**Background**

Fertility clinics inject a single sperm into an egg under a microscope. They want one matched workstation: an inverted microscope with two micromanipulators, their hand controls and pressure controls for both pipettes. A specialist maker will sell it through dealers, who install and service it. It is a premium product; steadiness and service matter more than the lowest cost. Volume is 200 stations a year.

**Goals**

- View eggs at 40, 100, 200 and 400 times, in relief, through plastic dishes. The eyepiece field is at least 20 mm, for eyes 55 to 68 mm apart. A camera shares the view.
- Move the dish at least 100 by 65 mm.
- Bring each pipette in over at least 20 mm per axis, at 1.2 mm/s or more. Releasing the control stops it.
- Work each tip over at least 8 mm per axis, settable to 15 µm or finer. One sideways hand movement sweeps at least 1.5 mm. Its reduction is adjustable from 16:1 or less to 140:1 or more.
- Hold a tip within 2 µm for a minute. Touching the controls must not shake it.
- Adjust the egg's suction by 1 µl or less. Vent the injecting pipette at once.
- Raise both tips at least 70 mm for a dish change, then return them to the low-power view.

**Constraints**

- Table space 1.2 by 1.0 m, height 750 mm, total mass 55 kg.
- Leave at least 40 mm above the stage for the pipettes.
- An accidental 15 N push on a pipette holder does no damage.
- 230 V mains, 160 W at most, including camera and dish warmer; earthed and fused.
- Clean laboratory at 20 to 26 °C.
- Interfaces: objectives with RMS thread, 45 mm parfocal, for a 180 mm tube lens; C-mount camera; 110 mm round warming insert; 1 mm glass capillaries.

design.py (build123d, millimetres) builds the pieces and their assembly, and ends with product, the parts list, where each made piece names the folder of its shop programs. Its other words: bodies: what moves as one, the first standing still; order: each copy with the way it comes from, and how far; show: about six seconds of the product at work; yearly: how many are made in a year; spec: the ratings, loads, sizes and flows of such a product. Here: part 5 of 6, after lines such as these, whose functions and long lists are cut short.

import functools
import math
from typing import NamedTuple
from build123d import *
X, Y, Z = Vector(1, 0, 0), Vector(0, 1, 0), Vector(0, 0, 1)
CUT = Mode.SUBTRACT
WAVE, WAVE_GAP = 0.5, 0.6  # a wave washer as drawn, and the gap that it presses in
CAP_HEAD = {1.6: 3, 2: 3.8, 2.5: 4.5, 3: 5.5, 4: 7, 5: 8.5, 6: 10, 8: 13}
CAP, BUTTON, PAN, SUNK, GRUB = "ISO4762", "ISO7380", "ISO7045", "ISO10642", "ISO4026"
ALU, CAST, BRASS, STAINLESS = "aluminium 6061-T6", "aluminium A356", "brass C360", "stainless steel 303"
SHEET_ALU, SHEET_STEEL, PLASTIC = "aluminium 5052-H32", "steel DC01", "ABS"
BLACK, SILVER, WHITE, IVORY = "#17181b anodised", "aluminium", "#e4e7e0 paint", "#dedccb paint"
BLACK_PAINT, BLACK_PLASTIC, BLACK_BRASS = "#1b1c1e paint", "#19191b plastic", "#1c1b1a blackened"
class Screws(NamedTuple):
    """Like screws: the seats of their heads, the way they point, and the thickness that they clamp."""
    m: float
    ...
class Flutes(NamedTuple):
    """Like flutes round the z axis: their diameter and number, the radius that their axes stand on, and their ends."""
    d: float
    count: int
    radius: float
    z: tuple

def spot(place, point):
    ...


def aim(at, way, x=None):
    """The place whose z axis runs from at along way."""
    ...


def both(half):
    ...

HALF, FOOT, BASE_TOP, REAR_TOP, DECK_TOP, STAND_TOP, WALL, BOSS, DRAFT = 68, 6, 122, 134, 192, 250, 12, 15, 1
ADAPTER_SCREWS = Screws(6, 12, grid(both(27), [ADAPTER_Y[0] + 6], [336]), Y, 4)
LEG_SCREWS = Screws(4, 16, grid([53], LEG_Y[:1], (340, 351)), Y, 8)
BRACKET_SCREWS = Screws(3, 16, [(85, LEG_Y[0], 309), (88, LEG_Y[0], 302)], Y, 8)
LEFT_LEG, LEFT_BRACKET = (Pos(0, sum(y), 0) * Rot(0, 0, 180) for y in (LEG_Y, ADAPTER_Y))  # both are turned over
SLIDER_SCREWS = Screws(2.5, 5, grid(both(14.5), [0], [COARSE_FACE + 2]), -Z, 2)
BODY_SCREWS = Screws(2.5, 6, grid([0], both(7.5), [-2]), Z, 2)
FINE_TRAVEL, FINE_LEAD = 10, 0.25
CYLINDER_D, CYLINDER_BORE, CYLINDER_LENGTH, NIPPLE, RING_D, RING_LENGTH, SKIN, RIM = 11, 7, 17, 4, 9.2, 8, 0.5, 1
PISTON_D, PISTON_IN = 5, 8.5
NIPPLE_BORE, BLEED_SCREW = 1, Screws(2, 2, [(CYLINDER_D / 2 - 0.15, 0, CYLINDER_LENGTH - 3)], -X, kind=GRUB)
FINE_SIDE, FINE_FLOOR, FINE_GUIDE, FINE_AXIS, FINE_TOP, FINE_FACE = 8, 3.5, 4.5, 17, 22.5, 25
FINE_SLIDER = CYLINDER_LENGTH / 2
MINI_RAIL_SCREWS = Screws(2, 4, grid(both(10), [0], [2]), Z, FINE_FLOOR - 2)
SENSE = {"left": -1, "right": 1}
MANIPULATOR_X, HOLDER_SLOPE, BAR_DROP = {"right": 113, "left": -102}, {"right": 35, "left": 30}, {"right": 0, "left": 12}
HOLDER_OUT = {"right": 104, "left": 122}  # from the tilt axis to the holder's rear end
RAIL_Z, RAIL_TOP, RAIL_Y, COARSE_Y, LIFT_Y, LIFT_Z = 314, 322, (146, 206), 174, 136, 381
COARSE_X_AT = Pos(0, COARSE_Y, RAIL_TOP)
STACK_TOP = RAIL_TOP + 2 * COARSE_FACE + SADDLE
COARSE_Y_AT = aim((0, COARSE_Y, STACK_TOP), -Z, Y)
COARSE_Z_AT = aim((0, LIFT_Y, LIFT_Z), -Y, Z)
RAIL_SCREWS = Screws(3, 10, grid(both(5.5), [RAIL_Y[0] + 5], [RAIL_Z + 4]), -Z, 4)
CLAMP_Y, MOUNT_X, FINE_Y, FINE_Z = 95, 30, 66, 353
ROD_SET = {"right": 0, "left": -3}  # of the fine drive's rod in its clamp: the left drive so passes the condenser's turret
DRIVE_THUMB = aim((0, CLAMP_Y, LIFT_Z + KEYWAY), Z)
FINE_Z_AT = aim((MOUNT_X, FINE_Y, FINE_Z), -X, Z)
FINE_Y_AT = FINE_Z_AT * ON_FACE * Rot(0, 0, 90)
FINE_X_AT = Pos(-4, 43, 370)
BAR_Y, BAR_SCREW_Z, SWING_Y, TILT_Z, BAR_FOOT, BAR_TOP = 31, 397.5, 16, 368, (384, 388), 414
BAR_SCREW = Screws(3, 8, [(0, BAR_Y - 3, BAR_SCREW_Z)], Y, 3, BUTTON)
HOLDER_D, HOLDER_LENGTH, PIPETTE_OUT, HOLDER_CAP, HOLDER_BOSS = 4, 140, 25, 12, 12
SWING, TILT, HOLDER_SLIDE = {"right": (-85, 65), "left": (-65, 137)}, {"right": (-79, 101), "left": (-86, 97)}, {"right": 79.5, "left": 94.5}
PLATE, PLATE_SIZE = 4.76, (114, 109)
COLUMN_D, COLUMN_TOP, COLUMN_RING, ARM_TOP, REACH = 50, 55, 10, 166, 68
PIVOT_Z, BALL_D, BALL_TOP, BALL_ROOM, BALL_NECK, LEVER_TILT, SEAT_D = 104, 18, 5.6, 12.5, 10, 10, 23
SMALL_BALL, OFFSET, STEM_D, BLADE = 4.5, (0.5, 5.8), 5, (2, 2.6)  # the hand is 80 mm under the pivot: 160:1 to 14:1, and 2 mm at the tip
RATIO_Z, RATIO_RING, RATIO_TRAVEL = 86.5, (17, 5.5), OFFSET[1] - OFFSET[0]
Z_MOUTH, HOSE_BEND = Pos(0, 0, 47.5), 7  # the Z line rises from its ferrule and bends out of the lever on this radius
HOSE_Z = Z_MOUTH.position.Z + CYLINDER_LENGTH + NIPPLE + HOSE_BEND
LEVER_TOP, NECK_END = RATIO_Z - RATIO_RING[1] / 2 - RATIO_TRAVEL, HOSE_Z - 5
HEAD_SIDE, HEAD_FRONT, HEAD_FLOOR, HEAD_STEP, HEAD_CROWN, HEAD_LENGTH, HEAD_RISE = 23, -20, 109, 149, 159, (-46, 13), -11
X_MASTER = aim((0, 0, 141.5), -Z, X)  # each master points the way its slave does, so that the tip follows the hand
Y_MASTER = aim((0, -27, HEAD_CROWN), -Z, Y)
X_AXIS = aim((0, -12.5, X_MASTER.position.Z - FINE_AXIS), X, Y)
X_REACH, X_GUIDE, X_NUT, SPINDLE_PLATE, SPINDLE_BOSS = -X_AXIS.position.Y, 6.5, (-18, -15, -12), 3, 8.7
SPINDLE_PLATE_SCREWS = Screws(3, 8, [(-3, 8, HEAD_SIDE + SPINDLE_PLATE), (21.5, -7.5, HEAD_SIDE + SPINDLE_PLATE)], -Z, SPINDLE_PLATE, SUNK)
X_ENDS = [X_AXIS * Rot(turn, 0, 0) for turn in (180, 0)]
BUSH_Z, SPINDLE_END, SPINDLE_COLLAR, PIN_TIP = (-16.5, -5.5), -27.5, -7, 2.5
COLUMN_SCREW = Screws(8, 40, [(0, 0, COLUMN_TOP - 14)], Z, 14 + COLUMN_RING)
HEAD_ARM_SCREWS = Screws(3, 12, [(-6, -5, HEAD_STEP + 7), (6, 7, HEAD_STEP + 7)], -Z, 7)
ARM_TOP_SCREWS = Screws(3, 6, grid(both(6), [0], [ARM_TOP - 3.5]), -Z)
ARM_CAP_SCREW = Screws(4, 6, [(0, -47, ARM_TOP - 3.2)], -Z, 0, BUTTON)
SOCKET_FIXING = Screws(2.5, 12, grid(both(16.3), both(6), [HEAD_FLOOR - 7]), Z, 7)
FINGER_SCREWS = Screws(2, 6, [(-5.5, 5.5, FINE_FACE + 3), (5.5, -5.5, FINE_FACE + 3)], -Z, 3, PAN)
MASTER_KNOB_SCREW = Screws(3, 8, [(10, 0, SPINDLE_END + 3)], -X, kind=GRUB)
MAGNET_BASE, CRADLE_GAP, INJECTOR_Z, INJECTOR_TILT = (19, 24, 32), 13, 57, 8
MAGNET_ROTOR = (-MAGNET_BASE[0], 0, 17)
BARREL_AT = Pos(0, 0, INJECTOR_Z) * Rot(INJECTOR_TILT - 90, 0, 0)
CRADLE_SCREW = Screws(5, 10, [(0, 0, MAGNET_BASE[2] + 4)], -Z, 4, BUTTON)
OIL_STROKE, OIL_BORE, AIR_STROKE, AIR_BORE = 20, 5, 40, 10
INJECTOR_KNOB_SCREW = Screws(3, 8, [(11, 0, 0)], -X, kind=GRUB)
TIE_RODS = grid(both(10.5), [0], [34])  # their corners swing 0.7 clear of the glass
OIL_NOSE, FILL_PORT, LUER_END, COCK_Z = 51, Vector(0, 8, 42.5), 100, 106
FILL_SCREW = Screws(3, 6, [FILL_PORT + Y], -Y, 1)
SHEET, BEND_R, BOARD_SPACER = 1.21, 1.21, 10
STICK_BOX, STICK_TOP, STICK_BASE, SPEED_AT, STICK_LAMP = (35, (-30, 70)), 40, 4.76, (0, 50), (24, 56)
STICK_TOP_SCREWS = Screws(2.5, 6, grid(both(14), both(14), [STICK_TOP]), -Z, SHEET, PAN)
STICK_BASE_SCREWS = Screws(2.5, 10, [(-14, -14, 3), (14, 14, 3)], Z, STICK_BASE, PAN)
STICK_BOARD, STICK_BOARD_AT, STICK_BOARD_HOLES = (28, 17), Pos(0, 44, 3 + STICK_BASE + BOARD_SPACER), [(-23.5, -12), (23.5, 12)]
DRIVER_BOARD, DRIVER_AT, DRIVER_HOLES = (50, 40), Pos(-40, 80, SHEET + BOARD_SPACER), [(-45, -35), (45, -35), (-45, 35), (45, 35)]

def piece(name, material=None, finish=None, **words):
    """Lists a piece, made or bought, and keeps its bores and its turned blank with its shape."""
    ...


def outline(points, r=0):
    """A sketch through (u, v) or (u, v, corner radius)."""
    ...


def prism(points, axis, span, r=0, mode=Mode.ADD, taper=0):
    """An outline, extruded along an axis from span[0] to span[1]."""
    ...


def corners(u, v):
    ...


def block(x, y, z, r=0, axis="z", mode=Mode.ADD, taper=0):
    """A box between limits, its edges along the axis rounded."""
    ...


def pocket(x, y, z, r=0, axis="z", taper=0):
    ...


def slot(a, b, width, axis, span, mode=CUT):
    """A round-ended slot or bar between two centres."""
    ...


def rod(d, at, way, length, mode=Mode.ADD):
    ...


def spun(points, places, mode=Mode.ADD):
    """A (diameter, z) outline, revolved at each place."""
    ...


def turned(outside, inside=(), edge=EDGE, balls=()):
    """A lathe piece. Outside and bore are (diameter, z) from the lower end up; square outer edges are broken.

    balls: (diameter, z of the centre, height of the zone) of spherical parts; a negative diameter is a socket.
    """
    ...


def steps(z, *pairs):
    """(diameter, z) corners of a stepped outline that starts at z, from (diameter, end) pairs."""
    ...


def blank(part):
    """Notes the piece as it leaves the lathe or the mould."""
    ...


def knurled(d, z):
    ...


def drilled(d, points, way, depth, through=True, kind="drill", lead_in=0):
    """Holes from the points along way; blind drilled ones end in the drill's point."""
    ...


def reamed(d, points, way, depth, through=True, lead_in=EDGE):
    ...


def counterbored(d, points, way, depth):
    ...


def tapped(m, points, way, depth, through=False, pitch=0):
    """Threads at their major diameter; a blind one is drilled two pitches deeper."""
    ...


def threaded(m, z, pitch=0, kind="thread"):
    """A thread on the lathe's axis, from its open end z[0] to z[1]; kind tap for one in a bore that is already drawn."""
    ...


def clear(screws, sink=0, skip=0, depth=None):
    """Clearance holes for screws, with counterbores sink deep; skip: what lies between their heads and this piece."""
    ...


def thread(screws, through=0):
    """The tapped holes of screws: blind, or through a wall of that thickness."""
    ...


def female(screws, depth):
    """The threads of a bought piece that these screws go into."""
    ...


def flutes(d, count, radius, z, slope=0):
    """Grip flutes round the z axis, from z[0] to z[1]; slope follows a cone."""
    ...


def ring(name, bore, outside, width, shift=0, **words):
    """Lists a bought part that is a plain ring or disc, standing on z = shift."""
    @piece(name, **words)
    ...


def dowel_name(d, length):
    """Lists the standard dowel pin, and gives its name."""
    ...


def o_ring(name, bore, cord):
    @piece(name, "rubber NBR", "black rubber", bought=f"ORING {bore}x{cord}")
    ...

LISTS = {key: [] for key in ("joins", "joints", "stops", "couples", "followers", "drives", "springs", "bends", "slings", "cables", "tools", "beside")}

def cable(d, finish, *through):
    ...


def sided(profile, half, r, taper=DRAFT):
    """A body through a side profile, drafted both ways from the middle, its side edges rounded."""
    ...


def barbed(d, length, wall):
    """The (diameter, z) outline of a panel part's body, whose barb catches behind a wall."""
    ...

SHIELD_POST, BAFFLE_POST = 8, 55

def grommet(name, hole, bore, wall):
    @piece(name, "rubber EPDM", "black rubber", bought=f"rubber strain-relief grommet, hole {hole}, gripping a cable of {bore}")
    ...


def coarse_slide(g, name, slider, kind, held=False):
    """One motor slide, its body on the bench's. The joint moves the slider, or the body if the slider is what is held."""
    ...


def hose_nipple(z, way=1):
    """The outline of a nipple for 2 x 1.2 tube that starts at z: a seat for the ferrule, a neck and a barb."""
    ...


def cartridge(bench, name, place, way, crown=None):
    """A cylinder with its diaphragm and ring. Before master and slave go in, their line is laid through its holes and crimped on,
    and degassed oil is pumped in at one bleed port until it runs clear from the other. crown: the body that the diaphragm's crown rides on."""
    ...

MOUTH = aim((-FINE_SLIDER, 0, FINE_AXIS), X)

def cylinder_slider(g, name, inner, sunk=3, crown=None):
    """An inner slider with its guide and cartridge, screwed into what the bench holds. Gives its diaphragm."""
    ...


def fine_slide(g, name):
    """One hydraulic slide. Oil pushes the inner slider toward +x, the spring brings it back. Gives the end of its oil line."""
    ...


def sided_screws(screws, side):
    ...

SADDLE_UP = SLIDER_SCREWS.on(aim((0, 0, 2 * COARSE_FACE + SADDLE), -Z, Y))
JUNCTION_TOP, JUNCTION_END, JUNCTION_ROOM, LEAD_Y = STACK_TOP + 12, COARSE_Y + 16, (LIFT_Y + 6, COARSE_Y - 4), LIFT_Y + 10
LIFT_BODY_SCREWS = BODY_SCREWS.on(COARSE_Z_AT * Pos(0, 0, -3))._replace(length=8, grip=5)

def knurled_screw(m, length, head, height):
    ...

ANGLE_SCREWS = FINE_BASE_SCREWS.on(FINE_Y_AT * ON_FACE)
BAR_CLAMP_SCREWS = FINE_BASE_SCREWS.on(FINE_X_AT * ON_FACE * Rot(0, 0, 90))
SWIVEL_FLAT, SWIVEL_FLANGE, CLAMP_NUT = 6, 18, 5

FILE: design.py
@piece("Pipette holder", STAINLESS, "stainless steel")
def make_pipette_holder():
    """z runs from its rear end to the tip."""
    with BuildPart() as part:
        rod(HOLDER_D, Z * 6, Z, HOLDER_LENGTH - 13)
        rod(1.6, Z * 6, Z, HOLDER_LENGTH - 13, CUT)
        threaded(4, (HOLDER_LENGTH - 7, HOLDER_LENGTH - 13), 0.5)
    return part.part


COLLAR_D, COLLAR_LENGTH = 8, 5


@piece("Holder collar", STAINLESS, "stainless steel")
def make_holder_collar():
    """Set on the holder, it stops this at the same depth after each change of pipette."""
    with BuildPart() as part:
        turned(steps(0, (COLLAR_D, COLLAR_LENGTH)), steps(0, (HOLDER_D + 0.1, COLLAR_LENGTH)))
        tapped(2.5, [(COLLAR_D / 2, 0, COLLAR_LENGTH / 2)], -X, 2.5, True)
    return part.part


@piece("Collar screw", STAINLESS, "stainless steel")
def make_collar_screw():
    return knurled_screw(2.5, 3.6, 4.6, 3)


@piece("Holder cap", STAINLESS, "stainless steel")
def make_holder_cap():
    end = HOLDER_LENGTH
    with BuildPart() as part:
        turned([(6, end - HOLDER_CAP), (6, end - 4), (3, end)], steps(end - HOLDER_CAP, (4, end - 6.5), (3.5, end - 4.2), (1.1, end)), 0.2)
        threaded(4, (end - HOLDER_CAP, end - 6.5), 0.5, "tap")
        knurled(6, (end - HOLDER_CAP, end - 4))
    return part.part


@piece("Tube fitting", STAINLESS, "stainless steel")
def make_tube_fitting():
    with BuildPart() as part:
        turned([*hose_nipple(NIPPLE, -1), *steps(NIPPLE, (6.5, 12))], steps(0, (NIPPLE_BORE, 6), (4.05, 12)), 0.2)
    return part.part


ring("Pipette gasket", 0.8, 3.6, 3.2, bought="silicone gasket for 1 mm capillaries", material="silicone", finish="white rubber")


@piece("Pipette", "glass", "clear", bought="ICSI micropipette, 1 mm capillary, pulled")
def make_pipette():
    end = HOLDER_LENGTH + PIPETTE_OUT
    with BuildPart() as part:
        turned([(1, HOLDER_LENGTH - 20), (1, end - 10), (0.4, end)], [(0.6, HOLDER_LENGTH - 20), (0.6, end - 10), (0.15, end)])
    return part.part


def adapter(g):
    g.put("Adapter plate", -Y)
    g.screw(ADAPTER_SCREWS, sunk=7)
    for side, leg in (("right", Location()), ("left", LEFT_LEG)):
        g.put("Adapter leg", -Y, leg)
        g.screw(sided_screws(LEG_SCREWS, side))

def holder_joint(g, side):
    """Bar, swivel, tilt plate and pipette holder. Gives the tube's end."""
    swing, tilt, held, sense = side + " swivel", side + " tilt plate", side + " holder", SENSE[side]
    j = g.at(Pos(0, 0, -BAR_DROP[side]))
    bar = j.put("Joint bar", -Y)
    g.screw(BAR_SCREW)
    s = j.at(Pos(0, SWING_Y, 0), swing)
    swivel = s.put("Swivel", -Z)
    washer = s.put("Wave washer M4", Z, Pos(0, 0, BAR_FOOT[1]), travel=7)
    s.put("Clamp nut", Z, Pos(0, 0, BAR_FOOT[1] + WAVE_GAP), travel=6)
    j.joint(side + " swing", "hinge", swing, (0, SWING_Y, TILT_Z), Z, SWING[side], holds_by=[washer, bar])
    down = Vector(-sense * math.cos(math.radians(HOLDER_SLOPE[side])), 0, -math.sin(math.radians(HOLDER_SLOPE[side])))
    t = j.at(aim((0, 0, TILT_Z), Y, down), tilt)
    plate = t.put("Tilt plate", -Z, Rot(0, 0, 90 - 90 * sense))  # open to the top
    washer = t.put("Wave washer M4", Z, Pos(0, 0, SWING_Y + SWIVEL_FLAT), travel=7)
    t.put("Clamp nut", Z, Pos(0, 0, SWING_Y + SWIVEL_FLAT + WAVE_GAP), travel=6)
    j.joint(side + " tilt", "hinge", tilt, (0, 0, TILT_Z), Y * -sense, TILT[side], swing, holds_by=[washer, swivel])
    h = t.at(aim((-HOLDER_OUT[side], 0, 0), X), held)
    shaft = h.put("Pipette holder", -Z, travel=140)
    c = t.at(aim((-HOLDER_SLIDE[side] - HOLDER_BOSS / 2 - COLLAR_LENGTH, 0, 0), X, -Z), held)
    collar = c.put("Holder collar", -Z, travel=20)
    c.put("Collar screw", X, aim((HOLDER_D / 2, 0, COLLAR_LENGTH / 2), X), travel=5)
    h.fix("Ferrule", h.fix("Tube fitting", shaft, "glue", -Z, travel=15), "crimp", -Z, aim(Z * NIPPLE, -Z), travel=6)
    gasket = h.put("Pipette gasket", Z, Pos(0, 0, HOLDER_LENGTH - 7), travel=10)
    h.put("Holder cap", travel=12)
    pipette = h.fix("Pipette", gasket, "press", travel=25)
    thumb = t.put("Holder screw", -Z, aim((0, 0, -HOLDER_D / 2), -Z), travel=10)
    back = HOLDER_OUT[side] + HOLDER_BOSS / 2 + HOLDER_CAP - HOLDER_LENGTH
    h.joint(side + " holder slide", "slide", held, (0, 0, HOLDER_OUT[side]), Z, (back, HOLDER_SLIDE[side]), tilt, holds_by=[thumb, shaft])
    h.stops(side + " holder slide", [HOLDER_SLIDE[side]], (collar, plate))
    LISTS["tools"].append({"on": pipette, "at": h.point(Z * (HOLDER_LENGTH + PIPETTE_OUT)), "payload_kg": 0.005})
    return h.end((0, 0, 0), -Z)


def manipulator(bench, side):
    """Rail, three motor slides, three hydraulic slides and the holder. Gives the ends of its cable, oil lines and tube."""
    cx, cy, cz = (f"{side} coarse {axis}" for axis in "xyz")
    here = bench.at(Pos(MANIPULATOR_X[side], 0, 0))
    g = here.aside()
    leads = [coarse_slide(g.at(COARSE_X_AT * Rot(0, 0, 0 if side == "right" else 180)), cx, cx + " slider", "Gear motor")]
    g.put("Drive rail", -Z)
    g.at(COARSE_X_AT).screw(BODY_SCREWS, sunk=6)
    g.put("Rail bracket", -Z, Pos(-MANIPULATOR_X[side], 0, 0) * (Location() if side == "right" else LEFT_BRACKET))
    g.screw(RAIL_SCREWS, sunk=4)
    y = g.aside(body=cy + " body")
    leads.append(coarse_slide(y.at(COARSE_Y_AT), cy, cx + " slider", "Gear motor", True))
    saddle = y.at(COARSE_X_AT, cx + " slider")
    saddle.put("Saddle", -Z)
    saddle.screw(SADDLE_UP)
    g.fit(y, cy + " group", Z)
    g.at(COARSE_X_AT, cx + " slider").screw(SLIDER_SCREWS)
    z = g.aside(body=cy + " body")
    leads.append(coarse_slide(z.at(COARSE_Z_AT), cz, cz + " slider", "Lift motor"))
    junction = z.put("Junction block", Y)
    z.fix("Motor terminal", junction, "glue", -Z, travel=25)
    z.fix("Lead sleeve", junction, "press", Z, Pos(0, LEAD_Y, JUNCTION_TOP - 3), travel=8)
    z.fix("Cable sleeve", junction, "press", Y, aim((0, JUNCTION_ROOM[1] - 1, STACK_TOP + 6), Y), travel=26)
    z.screw(LIFT_BODY_SCREWS)
    lift = z.at(body=cz + " slider")
    lift.put("Drive clamp", -Y)
    lift.at(COARSE_Z_AT).screw(SLIDER_SCREWS)
    g.fit(z, cz + " group", Z)
    g.at(COARSE_Y_AT, cy + " body").screw(BODY_SCREWS)
    fine = here.at(Pos(ROD_SET[side], 0, 0))
    f = fine.aside(body=cz + " slider")
    f.fix("Drive rod", f.put("Fine mount"), "press", -X, aim((0, CLAMP_Y, LIFT_Z), X, Z))
    lines = {"z": fine_slide(f.at(FINE_Z_AT), side + " fine z"), "y": fine_slide(f.at(FINE_Y_AT, side + " fine z slider"), side + " fine y")}
    angle = f.at(body=side + " fine y slider")
    angle.put("Fine angle", -X)
    angle.screw(ANGLE_SCREWS)
    lines["x"] = fine_slide(angle.at(FINE_X_AT), side + " fine x")
    front = f.at(body=side + " fine x slider")
    front.put("Bar clamp")
    front.screw(BAR_CLAMP_SCREWS)
    g.fit(f, side + " fine drive", X)
    g.put("Thumb screw", Z, DRIVE_THUMB, cz + " slider", 10)
    here.fit(g, side + " manipulator", X * SENSE[side], 120)
    bench.screw(sided_screws(BRACKET_SCREWS, side))
    tube_end = holder_joint(fine.at(body=front.body), side)
    j, out = here.at(body=cy + " body"), -SENSE[side]
    plugs = [j.end((x, LEAD_Y + 9, STACK_TOP + 6), Y) for x in (out * 4, 0, -out * 4)]
    cable(1.2, "grey plastic", *leads[0], here.end((out * 35, COARSE_Y - 6, RAIL_TOP + 12)), j.end((out * 24, LEAD_Y + 4, JUNCTION_TOP + 2)), j.end((out * 0.8, LEAD_Y, JUNCTION_TOP + 2), -Z), plugs[0])
    cable(1.2, "grey plastic", *leads[1], j.end((0, LIFT_Y + 7.5, STACK_TOP), Z), plugs[1])
    cable(1.2, "grey plastic", *leads[2], j.end((-out * 8, LIFT_Y - 4, LIFT_Z - 35)), j.end((-out * 16, LIFT_Y - 2, LIFT_Z - 30)), j.end((-out * 17, LIFT_Y + 2, LIFT_Z)), j.end((-out * 8, LEAD_Y, JUNCTION_TOP + 6)), j.end((-out * 0.8, LEAD_Y, JUNCTION_TOP), -Z), plugs[2])
    drive = [j.end((0, LEAD_Y + 16, STACK_TOP + 6), Y), j.end((0, JUNCTION_END + 4, STACK_TOP + 6), Y), j.end((0, JUNCTION_END + 24, STACK_TOP + 8), Y), here.end((0, 240, 350))]
    lines["z"][:0] = [fine.end((46, 74, 340), Z), fine.end((34, FINE_Y, 396), -X)]
    lines["y"][:0] = [fine.end((8, 100, 326), Z)]
    lines["x"][:0] = [fine.end((44, 46, 335), Z)]
    return drive, lines, tube_end


# ---------------------------------------------------------------- Hanging joystick

@piece("Side plate", "mild steel S235", "#e6e4d8 paint")
def make_side_plate():
    with BuildPart() as part:
        block(both(PLATE_SIZE[0]), both(PLATE_SIZE[1]), (0, PLATE), 4)
    return part.part


@piece("Column", "free-cutting steel 11SMnPb30", "satin nickel")  # room for its magnet and screw
def make_column():
    with BuildPart() as part:
        turned(steps(0, (COLUMN_D, COLUMN_TOP)), steps(0, (32, 8), (14, COLUMN_TOP - 14), (9, COLUMN_TOP)), 0.6)
    return part.part


ring("Pot magnet", 14, 31.9, 8, bought="ring pot magnet 32 x 14 x 8, 250 N", finish="zinc steel")


@piece("Column ring", BRASS, "chrome")
def make_column_ring():
    with BuildPart() as part:
        turned(steps(COLUMN_TOP, (COLUMN_D - 1, COLUMN_TOP + COLUMN_RING)), steps(COLUMN_TOP, (9, COLUMN_TOP + COLUMN_RING)), 0.8)
    return part.part


def arm_casting():
    foot, nose = COLUMN_TOP + COLUMN_RING, -REACH + HEAD_RISE + 1.5
    with BuildPart() as part:
        for z, wide, deep, y in ((foot - 3, 24, 24, 0), (foot + 25, 22.5, 23.5, 0), (foot + 55, 18, 22, -2), (ARM_TOP - 14, 12, 19, -6)):
            with BuildSketch(Plane.XY.offset(z)):
                with Locations((0, y)):
                    Ellipse(wide, deep)
        loft()
        add(sided([(17, 118), (11, ARM_TOP, 5), (-22, ARM_TOP, 20), (nose, HEAD_CROWN + 2, 3), (nose, HEAD_STEP - 3, 2), (-36, HEAD_STEP - 4, 8), (-14, 112)], 14.5, 1.5))
        add(sided([(-40, 0), (40, 0), (40, foot - 2), (-40, foot - 2)], 40, 0, -DRAFT), mode=CUT)
    return part.part


@piece("Joystick arm", CAST, "#b4b6b9 paint")
def make_joystick_arm():
    with BuildPart() as part:
        add(arm_casting())
        pocket(both(40), both(40), (0, COLUMN_TOP + COLUMN_RING))
        pocket(both(40), (-100, -REACH + 15), (120, HEAD_STEP))
        thread(COLUMN_SCREW)
        clear(HEAD_ARM_SCREWS.on(Pos(0, -REACH, 0)), 10)
        counterbored(CAP_HEAD[3] + 0.5, [(x, y, ARM_TOP) for x, y, _ in ARM_TOP_SCREWS.seats], -Z, ARM_TOP - ARM_TOP_SCREWS.seats[0][2])
        thread(ARM_TOP_SCREWS)
        counterbored(8.2, [Vector(p) + Z * 2 for p in ARM_CAP_SCREW.seats], -Z, 2)
        thread(ARM_CAP_SCREW)
    return part.part


@piece("Joystick head", ALU, "chrome")  # rooms for the X and Y masters
def make_joystick_head():
    (front, rear), x_z, y_z = HEAD_LENGTH, X_MASTER.position.Z, Y_MASTER.position.Z
    with BuildPart() as part:
        block(both(HEAD_SIDE), (HEAD_FRONT, rear), (HEAD_FLOOR, HEAD_STEP), 2)
        prism([(front, HEAD_FLOOR + 18), (HEAD_FRONT, HEAD_FLOOR + 8, 6.5), (HEAD_FRONT, HEAD_FLOOR), (HEAD_RISE, HEAD_FLOOR), (HEAD_RISE, HEAD_CROWN), (front, HEAD_CROWN, 6)], "x", both(13))
        prism([(-14.2, -10), (-10, -10, 0), (-10, front + 5), (10, front + 5), (10, -10, 0), (14.2, -10), (14.2, 10), (-14.2, 10)], "z", (HEAD_FLOOR, x_z - FINE_FLOOR), 4.1, CUT)
        pocket(both(10), (front + 5, HEAD_RISE - 2), (HEAD_FLOOR, y_z - FINE_FLOOR), 4.1)
        _, y, z = X_AXIS.position
        slot((y, z), (0, z), 9, "x", (-HEAD_SIDE, -10))  # the X nut's way
        drilled(6.5, [(HEAD_SIDE, y, z)], -X, HEAD_SIDE - 10)
        reamed(11, [(0, front, y_z - FINE_AXIS)], Y, 5)
        slot((0, z), (rear + 5, z), 4, "x", (13, HEAD_SIDE))  # oil lines
        drilled(4.5, [(0, rear, y_z - FINE_AXIS)], -Y, rear - HEAD_RISE + 2)
        for end in X_ENDS:
            thread(SPINDLE_PLATE_SCREWS.on(end))
        clear(MINI_RAIL_SCREWS.on(X_MASTER), HEAD_STEP - x_z + 2)
        clear(MINI_RAIL_SCREWS.on(Y_MASTER), 2)
        thread(SOCKET_FIXING)
        thread(HEAD_ARM_SCREWS)
    return part.part


FINGER_Z = (X_MASTER.position.Z - FINE_FACE - 3, X_MASTER.position.Z - FINE_FACE)
BLADE_AT, BLADE_END = (-SMALL_BALL / 2 - BLADE[0], -SMALL_BALL / 2), PIVOT_Z - 0.7  # a finger's blade reaches into the large ball
FINGER_RELIEF = -3.2  # in front of the X blade, so that the fingers stay apart at the lever's full throw


@piece("X finger", ALU, SILVER)
def make_x_finger():
    """The oil presses its blade against the left side of the small ball."""
    with BuildPart() as part:
        block(both(FINE_SLIDER), both(FINE_SIDE), FINGER_Z, 1)
        block(BLADE_AT, both(BLADE[1] / 2), (BLADE_END, FINGER_Z[0]))
        pocket((BLADE_AT[1], 2.6), (-FINE_SIDE - 5, 0.5), FINGER_Z, 1.7)  # way of the other finger
        pocket((FINGER_RELIEF, 2.6), (-FINE_SIDE - 5, -BLADE[1] / 2), FINGER_Z, 1.7)
        clear(FINGER_SCREWS.on(X_MASTER))
    return part.part


@piece("Y finger", ALU, SILVER)  # reaches through the X finger to the front of the small ball
def make_y_finger():
    y, face, low, high = Y_MASTER.position.Y, Y_MASTER.position.Z - FINE_FACE, FINGER_Z[0] - 1.5, FINGER_Z[1] - 1
    with BuildPart() as part:
        block(both(FINE_SIDE), (y - FINE_SLIDER, y + FINE_SLIDER), (face - 3, face))
        prism([(y - 3, face), (y - 3, face - 3), (y, face - 3, 1.3), (y + 7, low), (BLADE_AT[0], low, 1.3), (BLADE_AT[0], BLADE_END), (BLADE_AT[1], BLADE_END),
               (BLADE_AT[1], high), (y + 11, high, 2), (y + FINE_SLIDER, face - 3), (y + FINE_SLIDER, face)], "x", both(BLADE[1] / 2))
        clear(FINGER_SCREWS.on(Y_MASTER))
    return part.part


@piece("Master bush", BRASS, "chrome")
def make_master_bush():
    seat = SPINDLE_COLLAR - FINE_TRAVEL / 2
    with BuildPart() as part:
        turned(steps(BUSH_Z[0], (12.5, BUSH_Z[1] - 5), (11.03, BUSH_Z[1])), steps(BUSH_Z[0], (PISTON_D, seat), (6.5, BUSH_Z[1])))
        threaded(PISTON_D, (BUSH_Z[0], seat), FINE_LEAD, "tap")
    return part.part


@piece("Master spindle", STAINLESS, "stainless steel")
def make_master_spindle():
    """The seat of its knob, the fine thread, a collar that stops it in its bush, and the pin that pushes the piston."""
    with BuildPart() as part:
        turned([*steps(SPINDLE_END, (3.97, SPINDLE_END + 6), (PISTON_D, SPINDLE_COLLAR - 1.3), (PISTON_D - 0.5, SPINDLE_COLLAR), (6, SPINDLE_COLLAR + 0.8), (3.04, PIN_TIP - 0.8)), (1.4, PIN_TIP)], edge=0.2)
        threaded(PISTON_D, (SPINDLE_END + 6, SPINDLE_COLLAR - 1.3), FINE_LEAD)
    return part.part


@piece("Master piston", BRASS, "brass")  # a thimble as wide as the slave's piston; the spindle's tip turns in it, so the diaphragm isn't twisted
def make_master_piston():
    with BuildPart() as part:
        turned(steps(SPINDLE_COLLAR + 1.3, (PISTON_D, PISTON_IN)), steps(SPINDLE_COLLAR + 1.3, (3.1, PIN_TIP), (0, PISTON_IN)), 0.2)
    return part.part


def knob_ticks(d, top):
    """Marks of 10 micrometres round a knob's skirt."""
    return Flutes(1.3, 25, d / 2 + 0.35, (top - 3, top))


MASTER_FLUTES, MASTER_TICKS = Flutes(2.2, 28, 14.1, (SPINDLE_END - 1, SPINDLE_END + 8)), knob_ticks(24, BUSH_Z[0] + 1)


@piece("Master knob", ALU, BLACK)
def make_master_knob():
    with BuildPart() as part:
        turned([(22, SPINDLE_END - 1), (27, SPINDLE_END + 1), (27, SPINDLE_END + 7), (24, SPINDLE_END + 8.5), (24, BUSH_Z[0] + 1)],
               steps(SPINDLE_END - 1, (4, SPINDLE_END + 6), (13.5, BUSH_Z[0] + 1)))
        flutes(*MASTER_FLUTES)
        flutes(*MASTER_TICKS)
        tapped(3, [(13.5, 0, SPINDLE_END + 3)], -X, 12.5, True)
    return part.part


@piece("Handle knob", ALU, BLACK)
def make_handle_knob():
    top = SPINDLE_END + 32
    with BuildPart() as part:
        turned([(33, SPINDLE_END - 1), (33, top - 13), (28, top - 5), (28, top)], steps(SPINDLE_END - 1, (0, SPINDLE_END), (4, SPINDLE_END + 6), (23.8, top)), 1)
        flutes(4.2, 20, 17.8, (SPINDLE_END - 1, top - 10))
        flutes(*knob_ticks(28, top))
        tapped(3, [(16.5, 0, SPINDLE_END + 3)], -X, 15.5, True)
    return part.part


X_KNOB_SEAT = HEAD_SIDE + SPINDLE_BOSS + WAVE_GAP


@piece("X spindle", STAINLESS, "stainless steel")
def make_x_spindle():
    """A journal and knob seat at each end, and the fine thread. The nut stops on the step beyond this, whose far end takes the wave spring's thrust."""
    end, step = X_KNOB_SEAT + 5.7, X_NUT[2] + FINE_TRAVEL / 2
    with BuildPart() as part:
        turned(steps(-end, (3.97, 0.2 - HEAD_SIDE), (PISTON_D, step - 1.3), (PISTON_D - 0.5, step), (6, HEAD_SIDE), (3.97, end)), edge=0.2)
        threaded(PISTON_D, (0.2 - HEAD_SIDE, step - 1.3), FINE_LEAD)
    return part.part


@piece("X nut", BRASS, "brass")
def make_x_nut():
    """A pin in its arm's end pushes the piston; another, in the left plate, keeps it from turning."""
    back, face, end = X_NUT
    with BuildPart() as part:
        slot((0, 0), (X_REACH, 0), 8, "z", (back, face), Mode.ADD)
        rod(8, Z * face, Z, end - face)
        tapped(PISTON_D, [Z * end], -Z, end - back, True, FINE_LEAD)
        reamed(2.03, [(X_GUIDE, 0, face)], -Z, face - back, lead_in=0)
        reamed(2.98, [(X_REACH, 0, face)], -Z, face - back, lead_in=0)
    return part.part


@piece("Spindle plate", BRASS, "chrome")
def make_spindle_plate():
    """Shuts a side of the head, and bears the X spindle."""
    face, end = HEAD_SIDE + SPINDLE_PLATE, HEAD_SIDE + SPINDLE_BOSS
    with BuildPart() as part:
        block((-7, 25.5), both(12), (HEAD_SIDE, face), 3)
        rod(8, Z * face, Z, end - face)
        reamed(4, [Z * end], -Z, SPINDLE_BOSS, lead_in=0)
        reamed(2, [(X_GUIDE, 0, face)], -Z, SPINDLE_PLATE, lead_in=0)  # the pin is m6
        clear(SPINDLE_PLATE_SCREWS)
    return part.part


SOCKET_END, RING_THREAD = PIVOT_Z - 9, SEAT_D + 1


@piece("Ball socket", BRASS, "chrome")
def make_ball_socket():
    with BuildPart() as part:
        block(both(19), both(13), (HEAD_FLOOR - 7, HEAD_FLOOR), 2)
        rod(RING_THREAD + 4, Z * SOCKET_END, Z, HEAD_FLOOR - SOCKET_END)
        drilled(BALL_D - 1, [Z * HEAD_FLOOR], -Z, HEAD_FLOOR - PIVOT_Z - 4, kind="flat")
        counterbored(SEAT_D, [Z * SOCKET_END], Z, PIVOT_Z + 4 - SOCKET_END)
        tapped(RING_THREAD, [Z * SOCKET_END], Z, 6, True, 1)
        clear(SOCKET_FIXING)
    return part.part


@piece("Ball seat", "acetal (POM)", "white plastic")
def make_ball_seat():
    with BuildPart() as part:
        turned(steps(1.5, (SEAT_D - 0.1, 4)), steps(1.5, (BALL_D - 3, 4)), 0, [(-BALL_D - 0.04, 0, 9)])
    return part.part


@piece("Friction ring", BRASS, "chrome")
def make_friction_ring():
    """Presses the seats on to the ball through a wave spring; its bore stops the lever."""
    low, top, tilt = SOCKET_END - 3, PIVOT_Z - 4 - WAVE_GAP, math.radians(LEVER_TILT)
    bore = round(2 * (PIVOT_Z - low) * math.tan(tilt) + BALL_NECK / math.cos(tilt), 1)
    with BuildPart() as part:
        turned(steps(low, (RING_THREAD + 5, low + 2.5), (RING_THREAD - 1.6, low + 4), (RING_THREAD, top)), steps(low, (bore, top - 2), (BALL_D - 1.5, top)), 0.2)
        threaded(RING_THREAD, (top, low + 4), 1)
        knurled(RING_THREAD + 5, (low, low + 2.5))
    return part.part


LEVER_SCREW = Screws(3, 5, [(BALL_NECK / 2 + 5, 0, LEVER_TOP - 4)], -X, kind=GRUB)
Z_CYLINDER_SCREW = Screws(3, 6, [(-CYLINDER_D / 2 - 6, 0, 62.8)], X, kind=GRUB)  # bears on the cylinder's solid end


@piece("Lever ball", STAINLESS, "stainless steel")
def make_lever_ball():
    """The large ball. The stem slides in its neck; its pin and the oil line leave through the slot."""
    top = PIVOT_Z + BALL_TOP
    with BuildPart() as part:
        with Locations(Z * PIVOT_Z):
            Sphere(BALL_D / 2)
        rod(BALL_NECK - 0.03, Z * NECK_END, Z, PIVOT_Z - NECK_END)
        spun([(0, NECK_END), *steps(NECK_END, (STEM_D, PIVOT_Z - 3.2), (BALL_ROOM, top), (BALL_D, top + 5)), (0, top + 5)], [Location()], CUT)
        blank(part)
        slot((0, NECK_END - 2), (0, RATIO_Z - 0.2), 3.4, "y", (0, BALL_NECK))
    return part.part


@piece("Ratio stem", STAINLESS, "stainless steel")
def make_ratio_stem():
    """Carries the small ball. The nearer this comes to the pivot, the less it moves the masters."""
    centre = PIVOT_Z + OFFSET[1]
    with BuildPart() as part:
        turned(steps(RATIO_Z - 3.5, (STEM_D - 0.03, PIVOT_Z - 4), (2.5, centre)), edge=0.3, balls=[(SMALL_BALL, centre, 3.9)])
        reamed(2.98, [(0, STEM_D / 2, RATIO_Z)], -Y, STEM_D, lead_in=0)
    return part.part


@piece("Ratio ring", ALU, BLACK)
def make_ratio_ring():
    (d, height), low = RATIO_RING, RATIO_Z - RATIO_RING[1] / 2
    with BuildPart() as part:
        turned(steps(low, (d, low + height)), steps(low, (BALL_NECK, low + height)))
        reamed(2.98, [(0, d / 2, RATIO_Z)], -Y, (d - BALL_NECK) / 2 + 0.5, lead_in=0)
        tapped(3, [(-d / 2, 0, RATIO_Z)], X, (d - BALL_NECK) / 2 + 0.5, True)
    return part.part


@piece("Ratio screw", STAINLESS, "stainless steel")
def make_ratio_screw():
    return knurled_screw(3, 12, 8, 4)


@piece("Lever", ALU, BLACK)
def make_lever():
    """Its slot is open at the top, so the lever slides on the ball's neck with the oil line already bent."""
    mouth = Z_MOUTH.position.Z
    with BuildPart() as part:
        turned([(23, mouth + BUSH_Z[1] - 5), (23, 57.5), (27, 57.5), (27, 61), (24, 61), (19.5, LEVER_TOP)],
               steps(mouth + BUSH_Z[1] - 5, (CYLINDER_D, mouth + CYLINDER_LENGTH), (BALL_NECK, LEVER_TOP)))
        tapped(3, [(10.6, 0, LEVER_SCREW.seats[0][2])], -X, 6.2, True)
        tapped(3, [(-12, 0, Z_CYLINDER_SCREW.seats[0][2])], X, 6.9, True)
        slot((0, HOSE_Z - 0.3), (0, LEVER_TOP + 3), 3.4, "y", (0, 14))
    return part.part


def master(g, name, holder, knob, on, piston):
    """Bush, spindle and knob that work a master cylinder, whose mouth is the bench's origin. Gives the piston and the spindle."""
    s = g.aside()
    bush = s.put("Master bush", body=on)
    spindle = s.put("Master spindle", body=name, travel=30)
    thimble = s.put("Master piston", body=piston, travel=12)
    g.fit(s, name + " spindle", -Z, 30)
    g.join(bush, holder, "press")
    g.put(knob, -Z, body=name, travel=35)
    g.screw(MASTER_KNOB_SCREW, name)
    g.joint(name, "screw", name, (0, 0, 0), Z, both(FINE_TRAVEL / 2 / FINE_LEAD * 360), on, pitch=FINE_LEAD)
    return [thimble, spindle]


def x_master(g, side, mouth):
    """Spindle, nut, plates and the two knobs that work the X master. Gives the piston and the pin that pushes it."""
    knob, nut, axis, travel = side + " x knob", side + " x nut", g.at(X_AXIS), both(FINE_TRAVEL / 2)
    thimble = mouth.put("Master piston", -Z, body=side + " x piston", travel=30)
    s = axis.aside()
    runner = s.put("X nut", body=nut)
    pin = s.fix(dowel_name(3, 12), runner, "press", Z, Pos(X_REACH, 0, X_NUT[0]), nut, 14)
    spindle = s.put("X spindle", body=knob, travel=40)
    axis.fit(s, knob + " spindle", -Z, 70)
    plates = []
    for end in map(g.at, X_ENDS):
        plates.append(end.put("Spindle plate", travel=20))
        end.screw(SPINDLE_PLATE_SCREWS)
    axis.fix(dowel_name(2, 16), plates[0], "press", -Z, Pos(X_GUIDE, 0, -HEAD_SIDE - SPINDLE_PLATE), travel=18)
    spring = axis.put("Wave spring 4", Z, Pos(0, 0, X_KNOB_SEAT - WAVE_GAP), travel=10)
    for end in X_ENDS:
        k = g.at(end * aim(Z * (X_KNOB_SEAT + SPINDLE_END + 6), -Z), knob)
        grip = k.put("Master knob", -Z, travel=15)
        k.screw(MASTER_KNOB_SCREW)
    axis.joint(knob, "hinge", knob, (0, 0, 0), -Z, [360 * v / FINE_LEAD for v in travel], holds_by=[spring, grip])
    axis.joint(nut, "slide", nut, Z * X_NUT[1], Z, travel)
    axis.stops(nut, travel, (runner, plates[0]), (runner, spindle))
    axis.couple(nut, knob, (runner, spindle), ratio=FINE_LEAD / 360)
    return [thimble, pin]


def hanging_joystick(bench, side, plate):
    """Gives the starts of its three oil lines: each oil column begins at its piston's crown."""
    g = bench.aside()
    column = g.put("Column")
    g.put("Column ring")
    g.put("Joystick arm")
    g.screw(COLUMN_SCREW)
    g.screw(ARM_TOP_SCREWS, sunk=4)
    g.screw(ARM_CAP_SCREW, sunk=2)
    magnet = g.fix("Pot magnet", column, "glue", -Z)
    h, lever, lines = g.aside(Pos(0, -REACH, 0)), side + " lever", {}
    head = h.put("Joystick head")
    fingers, strokes = {}, []
    for axis, place in (("y", Y_MASTER), ("x", X_MASTER)):
        carrier, knob, piston = f"{side} master {axis}", f"{side} {axis} knob", f"{side} {axis} piston"
        diaphragm = cylinder_slider(h.at(place), carrier, carrier + " slider", 12, piston)
        h.at(place).joint(carrier, "slide", carrier + " slider", (0, 0, FINE_AXIS), X, both(1.1))
        m = h.at(place * MOUTH)
        # The knob pushes the piston into the cylinder, and the lever pushes the cylinder over the piston: the oil sees the sum
        strokes.append({"joint": piston, "between": x_master(h, side, m) if axis == "x" else master(m, knob, head, "Master knob", "frame", piston), "toward": -1})
        m.joint(piston, "slide", piston, (0, 0, 0), Z, both(FINE_TRAVEL / 2), carrier + " slider")
        LISTS["slings"].append([diaphragm, carrier + " slider", piston])
        lines[axis] = [m.end(Z * (CYLINDER_LENGTH - 1.5), Z, piston), m.end(Z * (CYLINDER_LENGTH + NIPPLE), Z, carrier + " slider")]
    for axis, place in (("x", X_MASTER), ("y", Y_MASTER)):
        body = f"{side} master {axis} slider"
        fingers[axis] = h.put(axis.upper() + " finger", -Z, body=body)
        h.at(place).screw(FINGER_SCREWS, body)
    h.put("Ball socket", -Z)
    h.screw(SOCKET_FIXING)
    h.put("Ball seat", -Z, Pos(0, 0, PIVOT_Z))
    b, ratio = h.aside(body=lever), side + " ratio"
    ball, stem = b.put("Lever ball"), b.put("Ratio stem", body=ratio)
    h.fit(b, side + " balls", -Z)
    seat = h.put("Ball seat", -Z, aim(Z * PIVOT_Z, -Z))
    h.put("Wave spring 17", -Z, Pos(0, 0, PIVOT_Z - 4 - WAVE_GAP))
    h.put("Friction ring", -Z)
    collar = h.put("Ratio ring", -Z, body=ratio)
    pin = h.fix(dowel_name(3, 10), collar, "press", Y, aim((0, RATIO_RING[0] / 2 - 10, RATIO_Z), Y), ratio, 12)
    h.join(pin, stem, "press")
    clamp = h.put("Ratio screw", -X, aim((-BALL_NECK / 2, 0, RATIO_Z), -X), ratio, 6)
    grip = h.aside(body=lever)
    handle, z = grip.put("Lever"), grip.at(Z_MOUTH)
    diaphragm = cartridge(z, side + " master z", Location(), -Z)[1]
    grip.screw(Z_CYLINDER_SCREW, sunk=3)
    master(z, side + " z knob", handle, "Handle knob", lever, side + " z knob")  # this piston moves with its spindle, but doesn't turn with it
    h.fit(grip, side + " handle", -Z, 15)
    h.screw(LEVER_SCREW, lever, 2)
    LISTS["slings"].append([diaphragm, lever, side + " z knob"])
    # About its own axis the lever turns against its friction as far as the oil line lets it
    h.joint(lever, "ball", lever, Z * PIVOT_Z, Z, holds_by=[seat, ball], range={"tilt": both(LEVER_TILT), "lean": both(LEVER_TILT), "turn": both(5)})
    h.joint(ratio, "slide", ratio, Z * RATIO_Z, Z, (-RATIO_TRAVEL, 0), lever, holds_by=[clamp, ball])
    h.stops(ratio, (-RATIO_TRAVEL, 0), (collar, handle), (pin, ball))
    LISTS["followers"] += [{"joint": f"{side} master {axis}", "between": [fingers[axis], stem], "toward": 1} for axis in "xy"] + strokes
    g.fit(h, side + " joystick head", -Z)
    g.at(Pos(0, -REACH, 0)).screw(HEAD_ARM_SCREWS)
    bench.fit(g, side + " hanging joystick", Z)
    bench.join(magnet, plate, "magnet")
    lines["z"] = [z.end(Z * (CYLINDER_LENGTH - 1.5), Z, side + " z knob"), z.end(Z * (CYLINDER_LENGTH + NIPPLE), Z), h.end((0, HOSE_BEND, HOSE_Z), Y, lever), h.end((0, 13, HOSE_Z), Y, lever), h.end((-12, 26, HOSE_Z + 5)), g.end((-24, -30, 95))]
    lines["x"] += [h.end((HEAD_SIDE - 3, HOSE_BEND, X_AXIS.position.Z), Y), h.end((HEAD_SIDE - 3, HEAD_LENGTH[1] + 2, X_AXIS.position.Z), Y), g.end((0, -40, 119), -X), g.end((-22, -28, 116))]
    lines["y"] += [h.end((0, HEAD_LENGTH[1], Y_MASTER.position.Z - FINE_AXIS), Y), g.end((-19, -46, 133))]
    for k, axis in enumerate("xyz"):
        lines[axis] += [g.end((-27, -5, 116 + 2.2 * k), Y), g.end((-20, 60, 118 + 2.2 * k))]
    return lines


# ---------------------------------------------------------------- Injectors

@piece("Magnet base", finish="stainless steel", bought="switchable magnet 38 x 48 x 32, M5, 250 N", grams=380, threads=female(CRADLE_SCREW, 8))
def make_magnet_base():
    with BuildPart() as part:
        block(both(MAGNET_BASE[0]), both(MAGNET_BASE[1]), (0, MAGNET_BASE[2]), 1.5)
        spun([(0, 0), *steps(0, (8.1, 2), (14.1, 12)), (0, 12)], [aim(MAGNET_ROTOR, X)], CUT)
        thread(CRADLE_SCREW)
    return part.part


@piece("Magnet switch", finish=BLACK_PLASTIC, bought="switchable magnet 38 x 48 x 32, M5, 250 N")
def make_magnet_switch():
    with BuildPart() as part:
        spun([(0, -3), *steps(-3, (22, 0), (8, 2.05), (14, 11.9)), (0, 11.9)], [aim(MAGNET_ROTOR, X)])
        block((-MAGNET_BASE[0] - 10.5, -MAGNET_BASE[0] - 3), both(4), (6, 28), 2, "x")
    return part.part


@piece("Cradle", ALU, SILVER)  # the barrel lies on its slanted floor, which takes the hand's weight
def make_cradle():
    foot = MAGNET_BASE[2]
    with BuildPart() as part:
        prism([(-14, foot), (14, foot), (10, INJECTOR_Z + 10, 9), (-10, INJECTOR_Z + 10, 9)], "x", both(CRADLE_GAP + 4))
        add(BARREL_AT * Solid.extrude(Pos(0, 0, -20) * outline(corners(both(CRADLE_GAP), (-20, CRADLE_GAP))), Z * 40), mode=CUT)
        counterbored(10, [(0, 0, INJECTOR_Z - 12)], -Z, INJECTOR_Z - 12 - CRADLE_SCREW.seats[0][2])
        clear(CRADLE_SCREW)
        for side in both(1):
            drilled(4.2, [(side * (CRADLE_GAP + 4), 0, INJECTOR_Z)], -X * side, 4)
    return part.part


@piece("Cradle screw", STAINLESS, "stainless steel")
def make_cradle_screw():
    return knurled_screw(4, 9, 19, 4)


def trunnion_holes():
    for side in both(1):
        tapped(4, [(side * CRADLE_GAP, 0, 0)], -X * side, 6.5)


@piece("Oil barrel", BRASS, "#a5826a metal")
def make_oil_barrel():
    with BuildPart() as part:
        turned(steps(-30, (20, -12), (2 * CRADLE_GAP, 24)), steps(-30, (8, -14), (9, 11.5), (15, 14.3), (16, 24)), 0.5)
        threaded(8, (-30, -14), 0.5, "tap")
        threaded(16, (24, 14.3), 1, "tap")
        trunnion_holes()
    return part.part

@piece("Oil cylinder", STAINLESS, "stainless steel")
def make_oil_cylinder():
    with BuildPart() as part:
        turned([*steps(16, (16, 22.5), (14.4, 24), (24, 40)), (12, 48), *steps(48, (6, OIL_NOSE)), *hose_nipple(OIL_NOSE)], steps(16, (OIL_BORE, 44), (NIPPLE_BORE, OIL_NOSE + NIPPLE)), 0.5)
        threaded(16, (16, 22.5), 1)
        counterbored(6.5, [FILL_PORT + Y * 4], -Y, 4)  # a syringe screwed in here fills cylinder, tube and holder, and drives the air out at the pipette
        tapped(3, [FILL_PORT], -Y, FILL_PORT.Y - 1.5, True)
    return part.part


ring("Fill seal", 3.1, 5.5, 1, bought="sealing washer 3 x 5.5 x 1", material="PA6", finish="white plastic")


OIL_KNOB, AIR_KNOB = -43, -76


@piece("Oil plunger", STAINLESS, "stainless steel")  # its collar stops it in the barrel
def make_oil_plunger():
    with BuildPart() as part:
        turned(steps(OIL_KNOB - 4, (5.97, OIL_KNOB + 3), (8, -5.3), (7.2, -4), (8.8, -2), (OIL_BORE - 0.06, 29.5), (3.3, 30.9), (OIL_BORE - 0.06, 33)), edge=0.2)
        threaded(8, (OIL_KNOB + 3, -5.3), 0.5)
    return part.part


o_ring("Oil seal", 3, 1)
o_ring("Air seal", 7, 1.5)


@piece("Oil knob", BRASS, "#6b4a3c metal")
def make_oil_knob():
    with BuildPart() as part:
        turned(steps(OIL_KNOB - 12, (28, -25.5)), steps(OIL_KNOB - 12, (0, OIL_KNOB - 4.5), (6, OIL_KNOB + 3), (20.5, -25.5)), 0.8)
        flutes(2.5, 24, 14.5, (OIL_KNOB - 12, OIL_KNOB + 2))
        tapped(3, [(14, 0, OIL_KNOB)], -X, 12, True)
    return part.part


@piece("Air barrel", ALU, BLACK)
def make_air_barrel():
    with BuildPart() as part:
        turned(steps(-52, (20, -10), (2 * CRADLE_GAP, 26), (28, 34)), steps(-52, (8, -38), (8.5, 26), (10.5, 30), (14, 34)), 0.5)
        threaded(8, (-52, -38), 1, "tap")
        trunnion_holes()
        tapped(3, TIE_RODS, -Z, 7)
    return part.part


@piece("Air screw", STAINLESS, "stainless steel")
def make_air_screw():
    with BuildPart() as part:
        turned(steps(AIR_KNOB - 4, (5.97, AIR_KNOB + 3), (8, -16), (6, 46), (4, 52)), edge=0.2)
        threaded(8, (-16, AIR_KNOB + 3), 1)
        threaded(4, (52, 47))
    return part.part


@piece("Air piston", BRASS, "brass")  # stops on a step in the barrel
def make_air_piston():
    with BuildPart() as part:
        turned(steps(46, (AIR_BORE - 0.1, 55), (7.5, 57), (AIR_BORE - 0.1, 59)), edge=0.2)
        tapped(4, [Z * 46], Z, 7.2)
    return part.part


def luer(*backs):
    """(diameter, z) points of the ISO 80369-7 Luer cone, 4 mm at its tip and 6 %, so far behind the tip."""
    return [(4 + 0.06 * back, LUER_END - back) for back in backs]


@piece("Syringe", "glass", "clear", bought="glass syringe barrel 5 ml, bore 10, Luer tip")
def make_syringe():
    with BuildPart() as part:
        turned([*steps(30, (13.9, 83.2), (5, LUER_END - 9)), *luer(9, 0)], steps(30, (AIR_BORE, 81), (2, LUER_END)))
    return part.part


STOPCOCK = "three-way Luer stopcock with nipple for 2 mm tube"


@piece("Stopcock", "PC", "#d5dde6 plastic", bought=STOPCOCK)
def make_stopcock():
    """Its side port vents syringe and pipette to the room."""
    with BuildPart() as part:
        turned([*steps(LUER_END - 7, (6.5, COCK_Z + 6)), *hose_nipple(COCK_Z + 6)], [*luer(7, -0.5), *steps(LUER_END + 0.5, (NIPPLE_BORE, COCK_Z + 6 + NIPPLE))], 0.2)
        rod(8, (0, -4, COCK_Z), Y, 8)
        rod(5.5, Z * COCK_Z, X, 11)
        rod(NIPPLE_BORE, Z * LUER_END, Z, 12, CUT)
        rod(2, Z * COCK_Z, X, 11, CUT)
        rod(5.1, (0, -4, COCK_Z), Y, 8, CUT)
    return part.part


@piece("Stopcock handle", "HDPE", "#a9c4de plastic", bought=STOPCOCK)
def make_stopcock_handle():
    with BuildPart() as part:
        rod(5, (0, -4.1, COCK_Z), Y, 8.2)
        rod(7, (0, 4.05, COCK_Z), Y, 0.8)
        slot((0, COCK_Z), (10, COCK_Z), 7, "y", (-7, -4.05), Mode.ADD)
        rod(NIPPLE_BORE, Z * (COCK_Z - 3), Z, 6, CUT)
        rod(NIPPLE_BORE, Z * COCK_Z, -X, 3, CUT)
    return part.part


ring("Syringe cushion", 5.2, 12, 1, 83.1, bought="rubber washer 5 x 12 x 1", material="rubber NBR", finish="black rubber")  # squeezed by 20 %


@piece("Syringe yoke", ALU, SILVER)
def make_syringe_yoke():
    with BuildPart() as part:
        block(both(14.5), both(8), (84, 89), 5)
        drilled(5.3, [Z * 89], -Z, 5)
        clear(YOKE_SCREWS)
    return part.part


YOKE_SCREWS = Screws(3, 10, [(x, y, 89) for x, y, _ in TIE_RODS], -Z, 5)


def spacer(name, length, stud=0):
    ends = [{"male": False, "d": 3, "pitch": 0.5, "from": (0, 0, z), "to": (0, 0, z + way * min(8, length / 2))} for z, way in ((length, -1), (0, 1))]
    if stud:
        ends[1] = {"male": True, "d": 3, "pitch": 0.5, "from": (0, 0, 0), "to": (0, 0, -stud)}

    @piece(name, finish="nickel", bought=f"hexagon spacer M3 x {length:g}, {'male-female' if stud else 'female'}", material=BRASS, threads=ends)
    def make_spacer():
        with BuildPart() as part:
            with BuildSketch():
                RegularPolygon(2.5, 6, major_radius=False, rotation=30)
            extrude(amount=length)
            rod(3, Z * length, -Z, min(8, length / 2), CUT)
            rod(3, (0, 0, 0), -Z, stud) if stud else rod(3, (0, 0, 0), Z, min(8, length / 2), CUT)
        return part.part


spacer("Tie rod", 50, 5)
spacer("Shield post", SHIELD_POST, 6)
spacer("Baffle post", BAFFLE_POST)


@piece("Air knob", ALU, BLACK)
def make_air_knob():
    with BuildPart() as part:
        turned([(16, AIR_KNOB - 32), (17, AIR_KNOB - 24), (26, AIR_KNOB - 24), (30, AIR_KNOB - 20), (30, -35)],
               steps(AIR_KNOB - 32, (0, AIR_KNOB - 4.5), (6, AIR_KNOB + 3), (20.8, -35)), 0.8)
        flutes(8.2, 14, 18.3, (AIR_KNOB - 25, -35))
        tapped(3, [(15, 0, AIR_KNOB)], -X, 13, True)
    return part.part


def injector(bench, side, plate):
    """The oil injector on the left, the air injector on the right. Gives its tube's end."""
    g, name = bench.aside(), side + " injector"
    base, switch = g.unit("Magnet base", "Magnet switch", side + " magnet switch", Z)
    g.joint(side + " magnet switch", "hinge", side + " magnet switch", MAGNET_ROTOR, X, (0, 90), holds_by=[base, switch])
    g.put("Cradle")
    g.screw(CRADLE_SCREW)
    b = g.aside(BARREL_AT)
    p = b.at(body=name)
    if side == "left":
        b.put("Oil barrel")
        p.put("Oil plunger", travel=80)
        p.put("Oil seal", None, Pos(0, 0, 30.2), in_place="opened")
        outlet = b.put("Oil cylinder")
        b.put("Fill seal", Y, aim(FILL_PORT, Y), travel=8)
        b.screw(FILL_SCREW, sunk=3)
        knob, at, turns, lead, nose = "Oil knob", OIL_KNOB, OIL_STROKE / 0.5, 0.5, OIL_NOSE
    else:
        b.put("Air barrel")
        p.fix("Air piston", p.put("Air screw", -Z, travel=110), "glue")  # screwed on with thread lock
        p.put("Air seal", None, Pos(0, 0, 56), in_place="opened")
        b.step([b.copy("Tie rod", Pos(at)) for at in TIE_RODS], Z)
        syringe = b.put("Syringe")
        b.put("Syringe cushion")
        b.put("Syringe yoke")
        b.screw(YOKE_SCREWS)
        outlet, handle = b.unit("Stopcock", "Stopcock handle", "vent", Z, travel=12)
        b.join(outlet, syringe, "press")
        b.joint("vent", "hinge", "vent", Z * COCK_Z, Y, (0, 180), holds_by=[outlet, handle])
        knob, at, turns, lead, nose = "Air knob", AIR_KNOB, AIR_STROKE / 1, 1, COCK_Z + 6
    b.fix("Ferrule", outlet, "crimp", Z, Pos(0, 0, nose), travel=6)
    p.put(knob, -Z)
    p.at(Pos(0, 0, at)).screw(INJECTOR_KNOB_SCREW)
    b.joint(name, "screw", name, (0, 0, 0), Z, both(180 * turns), pitch=lead)
    g.fit(b, name + " barrel", Z)
    for way in (X, -X):
        g.put("Cradle screw", way, aim(way * (CRADLE_GAP + 4 - 9) + Z * INJECTOR_Z, way), travel=12)
    bench.fit(g, name + " group", Z)
    bench.join(base, plate, "magnet")
    return [b.end(Z * (nose + 16), -Z), b.end(Z * (nose + NIPPLE), -Z)]


# ---------------------------------------------------------------- Sheet metal boxes

def channel(span, height, length, axis, thickness=SHEET, upright=False):
    """A U bent from sheet: span across, height from its web to its edges, length along the axis. upright: the span lies along the sketch's second axis."""
    (a, b), (web, edge) = span, height
    t = math.copysign(thickness, edge - web)
    points = [(a, edge), (a, web, BEND_R + thickness), (b, web, BEND_R + thickness), (b, edge), (b - thickness, edge), (b - thickness, web + t, BEND_R),
              (a + thickness, web + t, BEND_R), (a + thickness, edge)]
    prism([(v, u, *r) for u, v, *r in points] if upright else points, axis, length)


STICK_LEAD, STICK_GRIP_LEAD = (20, STICK_BOX[1][1], 22), (-24, 26)


@piece("Joystick cover", SHEET_STEEL, IVORY)
def make_joystick_cover():
    half, (front, rear) = STICK_BOX
    inset = BEND_R + SHEET
    with BuildPart() as part:
        channel(both(half), (STICK_TOP, 3), (front + inset, rear - inset), "y")
        channel((front, rear), (STICK_TOP, 3), both(half - inset), "x")
        for (x, y), d in (((0, 0), 14), (SPEED_AT, 7.3), (STICK_LAMP, 6), (STICK_GRIP_LEAD, 7)):
            drilled(d, [(x, y, STICK_TOP)], -Z, SHEET)
        drilled(7, [STICK_LEAD], -Y, SHEET)
        clear(STICK_TOP_SCREWS)
    return part.part


def board_screws(holes, at, floor):
    """Screws down through a board, and up through the floor, into its spacers."""
    return (Screws(3, 6, [spot(at, (x, y, 1.6)) for x, y in holes], -Z, 1.6, PAN),
            Screws(3, 6 if floor < 2 else 8, [spot(at, (x, y, -BOARD_SPACER - floor)) for x, y in holes], Z, floor, PAN))


STICK_BOARD_SCREWS, DRIVER_SCREWS = board_screws(STICK_BOARD_HOLES, STICK_BOARD_AT, STICK_BASE), board_screws(DRIVER_HOLES, DRIVER_AT, SHEET)
spacer("Board spacer", BOARD_SPACER)


@piece("Joystick base", "mild steel S235", IVORY)
def make_joystick_base():
    half, (front, rear) = STICK_BOX
    with BuildPart() as part:
        block(both(half - 1.5), (front + 1.5, rear - 1.5), (3, 3 + STICK_BASE), 2)
        clear(STICK_BASE_SCREWS)
        clear(STICK_BOARD_SCREWS[1])
    return part.part


def bare_board(size, holes):
    with BuildPart() as part:
        block(both(size[0]), both(size[1]), (0, 1.6))
        drilled(3.2, [(x, y, 1.6) for x, y in holes], -Z, 1.6)
    return part.part


@piece("Joystick board", "FR4", "green")  # speed pulses and switch contacts
def make_joystick_board():
    return bare_board(STICK_BOARD, STICK_BOARD_HOLES)


@piece("Driver board", "FR4", "green")  # six motor bridges
def make_driver_board():
    return bare_board(DRIVER_BOARD, DRIVER_HOLES)


# With 0.8 N at the top of the grip the box stands: it weighs 5.6 N, on feet at the very corners of its base, and tips at 1.6
STICK = "four-way switch joystick, spring-centred, light action, 65 mN m, 24 V 1 A"


@piece("Stick gimbal", finish=BLACK_PLASTIC, bought=STICK, grams=70, threads=female(STICK_TOP_SCREWS, 7) + female(STICK_BASE_SCREWS, 7))
def make_stick_gimbal():
    with BuildPart() as part:
        block(both(18), both(18), (3 + STICK_BASE, STICK_TOP - SHEET), 3)
        rod(14, Z * STICK_TOP, -Z, 15, CUT)
        thread(STICK_TOP_SCREWS)
        thread(STICK_BASE_SCREWS)
    return part.part


STICK_PIVOT, GRIP_Z = STICK_TOP - 9, (STICK_TOP + 6, 114)


@piece("Stick", finish="blackened steel", bought=STICK, grams=14)
def make_stick():
    with BuildPart() as part:
        turned(steps(STICK_PIVOT, (6, GRIP_Z[0] + 20)), balls=[(11.9, STICK_PIVOT, 11)])
    return part.part


FAST_BUTTON = Vector(0, 15, GRIP_Z[0] + 40)
GRIP_RIM, GRIP_SCREW = GRIP_Z[0] + 11, Screws(3, 6, [(9, 0, GRIP_Z[0] + 5)], -X, kind=GRUB)


@piece("Grip hub", ALU, BLACK)
def make_grip_hub():
    low = GRIP_Z[0]
    with BuildPart() as part:
        turned([(14, low), (19, low + 2.5), (19, low + 7.5), (30, low + 10), (30, GRIP_RIM), (26.6, GRIP_RIM), (26.6, GRIP_RIM + 8)], steps(low, (6.03, GRIP_RIM + 8)))
        tapped(3, [(9.5, 0, GRIP_SCREW.seats[0][2])], -X, 7.5, True)
    return part.part


@piece("Grip", PLASTIC, BLACK_PLASTIC)
def make_grip():
    top = GRIP_Z[1]
    with BuildPart() as part:
        spun([(33.4, GRIP_RIM), (30.6, top, 1.5), (0, top), (0, top - 3), (24.4, top - 3, 0.5), (26.8, GRIP_RIM + 8), (27, GRIP_RIM)], [Location()])
        flutes(3.4, 18, 17.5, (GRIP_RIM + 2, top + 1), -1.4)
        for x in both(7):
            rod(7.9, (x, 0, top), -Z, 3, CUT)
        blank(part)
        drilled(4, [(0, 16.5, GRIP_Z[0] + 28)], -Y, 6)  # leads of the buttons
        counterbored(12, [FAST_BUTTON + Y * 2], -Y, 2)
        drilled(7.9, [FAST_BUTTON], -Y, 3.5)
    return part.part


for colour in ("white", "red", "black"):
    @piece(f"{colour.capitalize()} button", finish=colour + " plastic", bought=f"push switch 8 mm, snap-in, {colour}, 24 V 0.5 A")
    def make_button():
        with BuildPart() as part:
            turned([*barbed(7.8, 14, 3), (11.5, 0), (11.5, 1), (9, 1), (9, 3)])
        return part.part

for colour in ("red", "green"):
    @piece(f"{colour.capitalize()} lamp", finish=colour + " plastic", bought=f"panel LED 6 mm, snap-in, {colour}, 2 V 10 mA")
    def make_lamp():
        with BuildPart() as part:
            turned([*barbed(5.9, 10, SHEET), (8, 0), (7, 1.2), (4, 1.2), (3, 3)])
        return part.part


@piece("Rubber foot", bought="FOOT 10x3")
def make_rubber_foot():
    with BuildPart() as part:
        turned([(8.4, -3), (10, 0)], edge=0)
    return part.part


grommet("Grommet", 7, 4, SHEET)
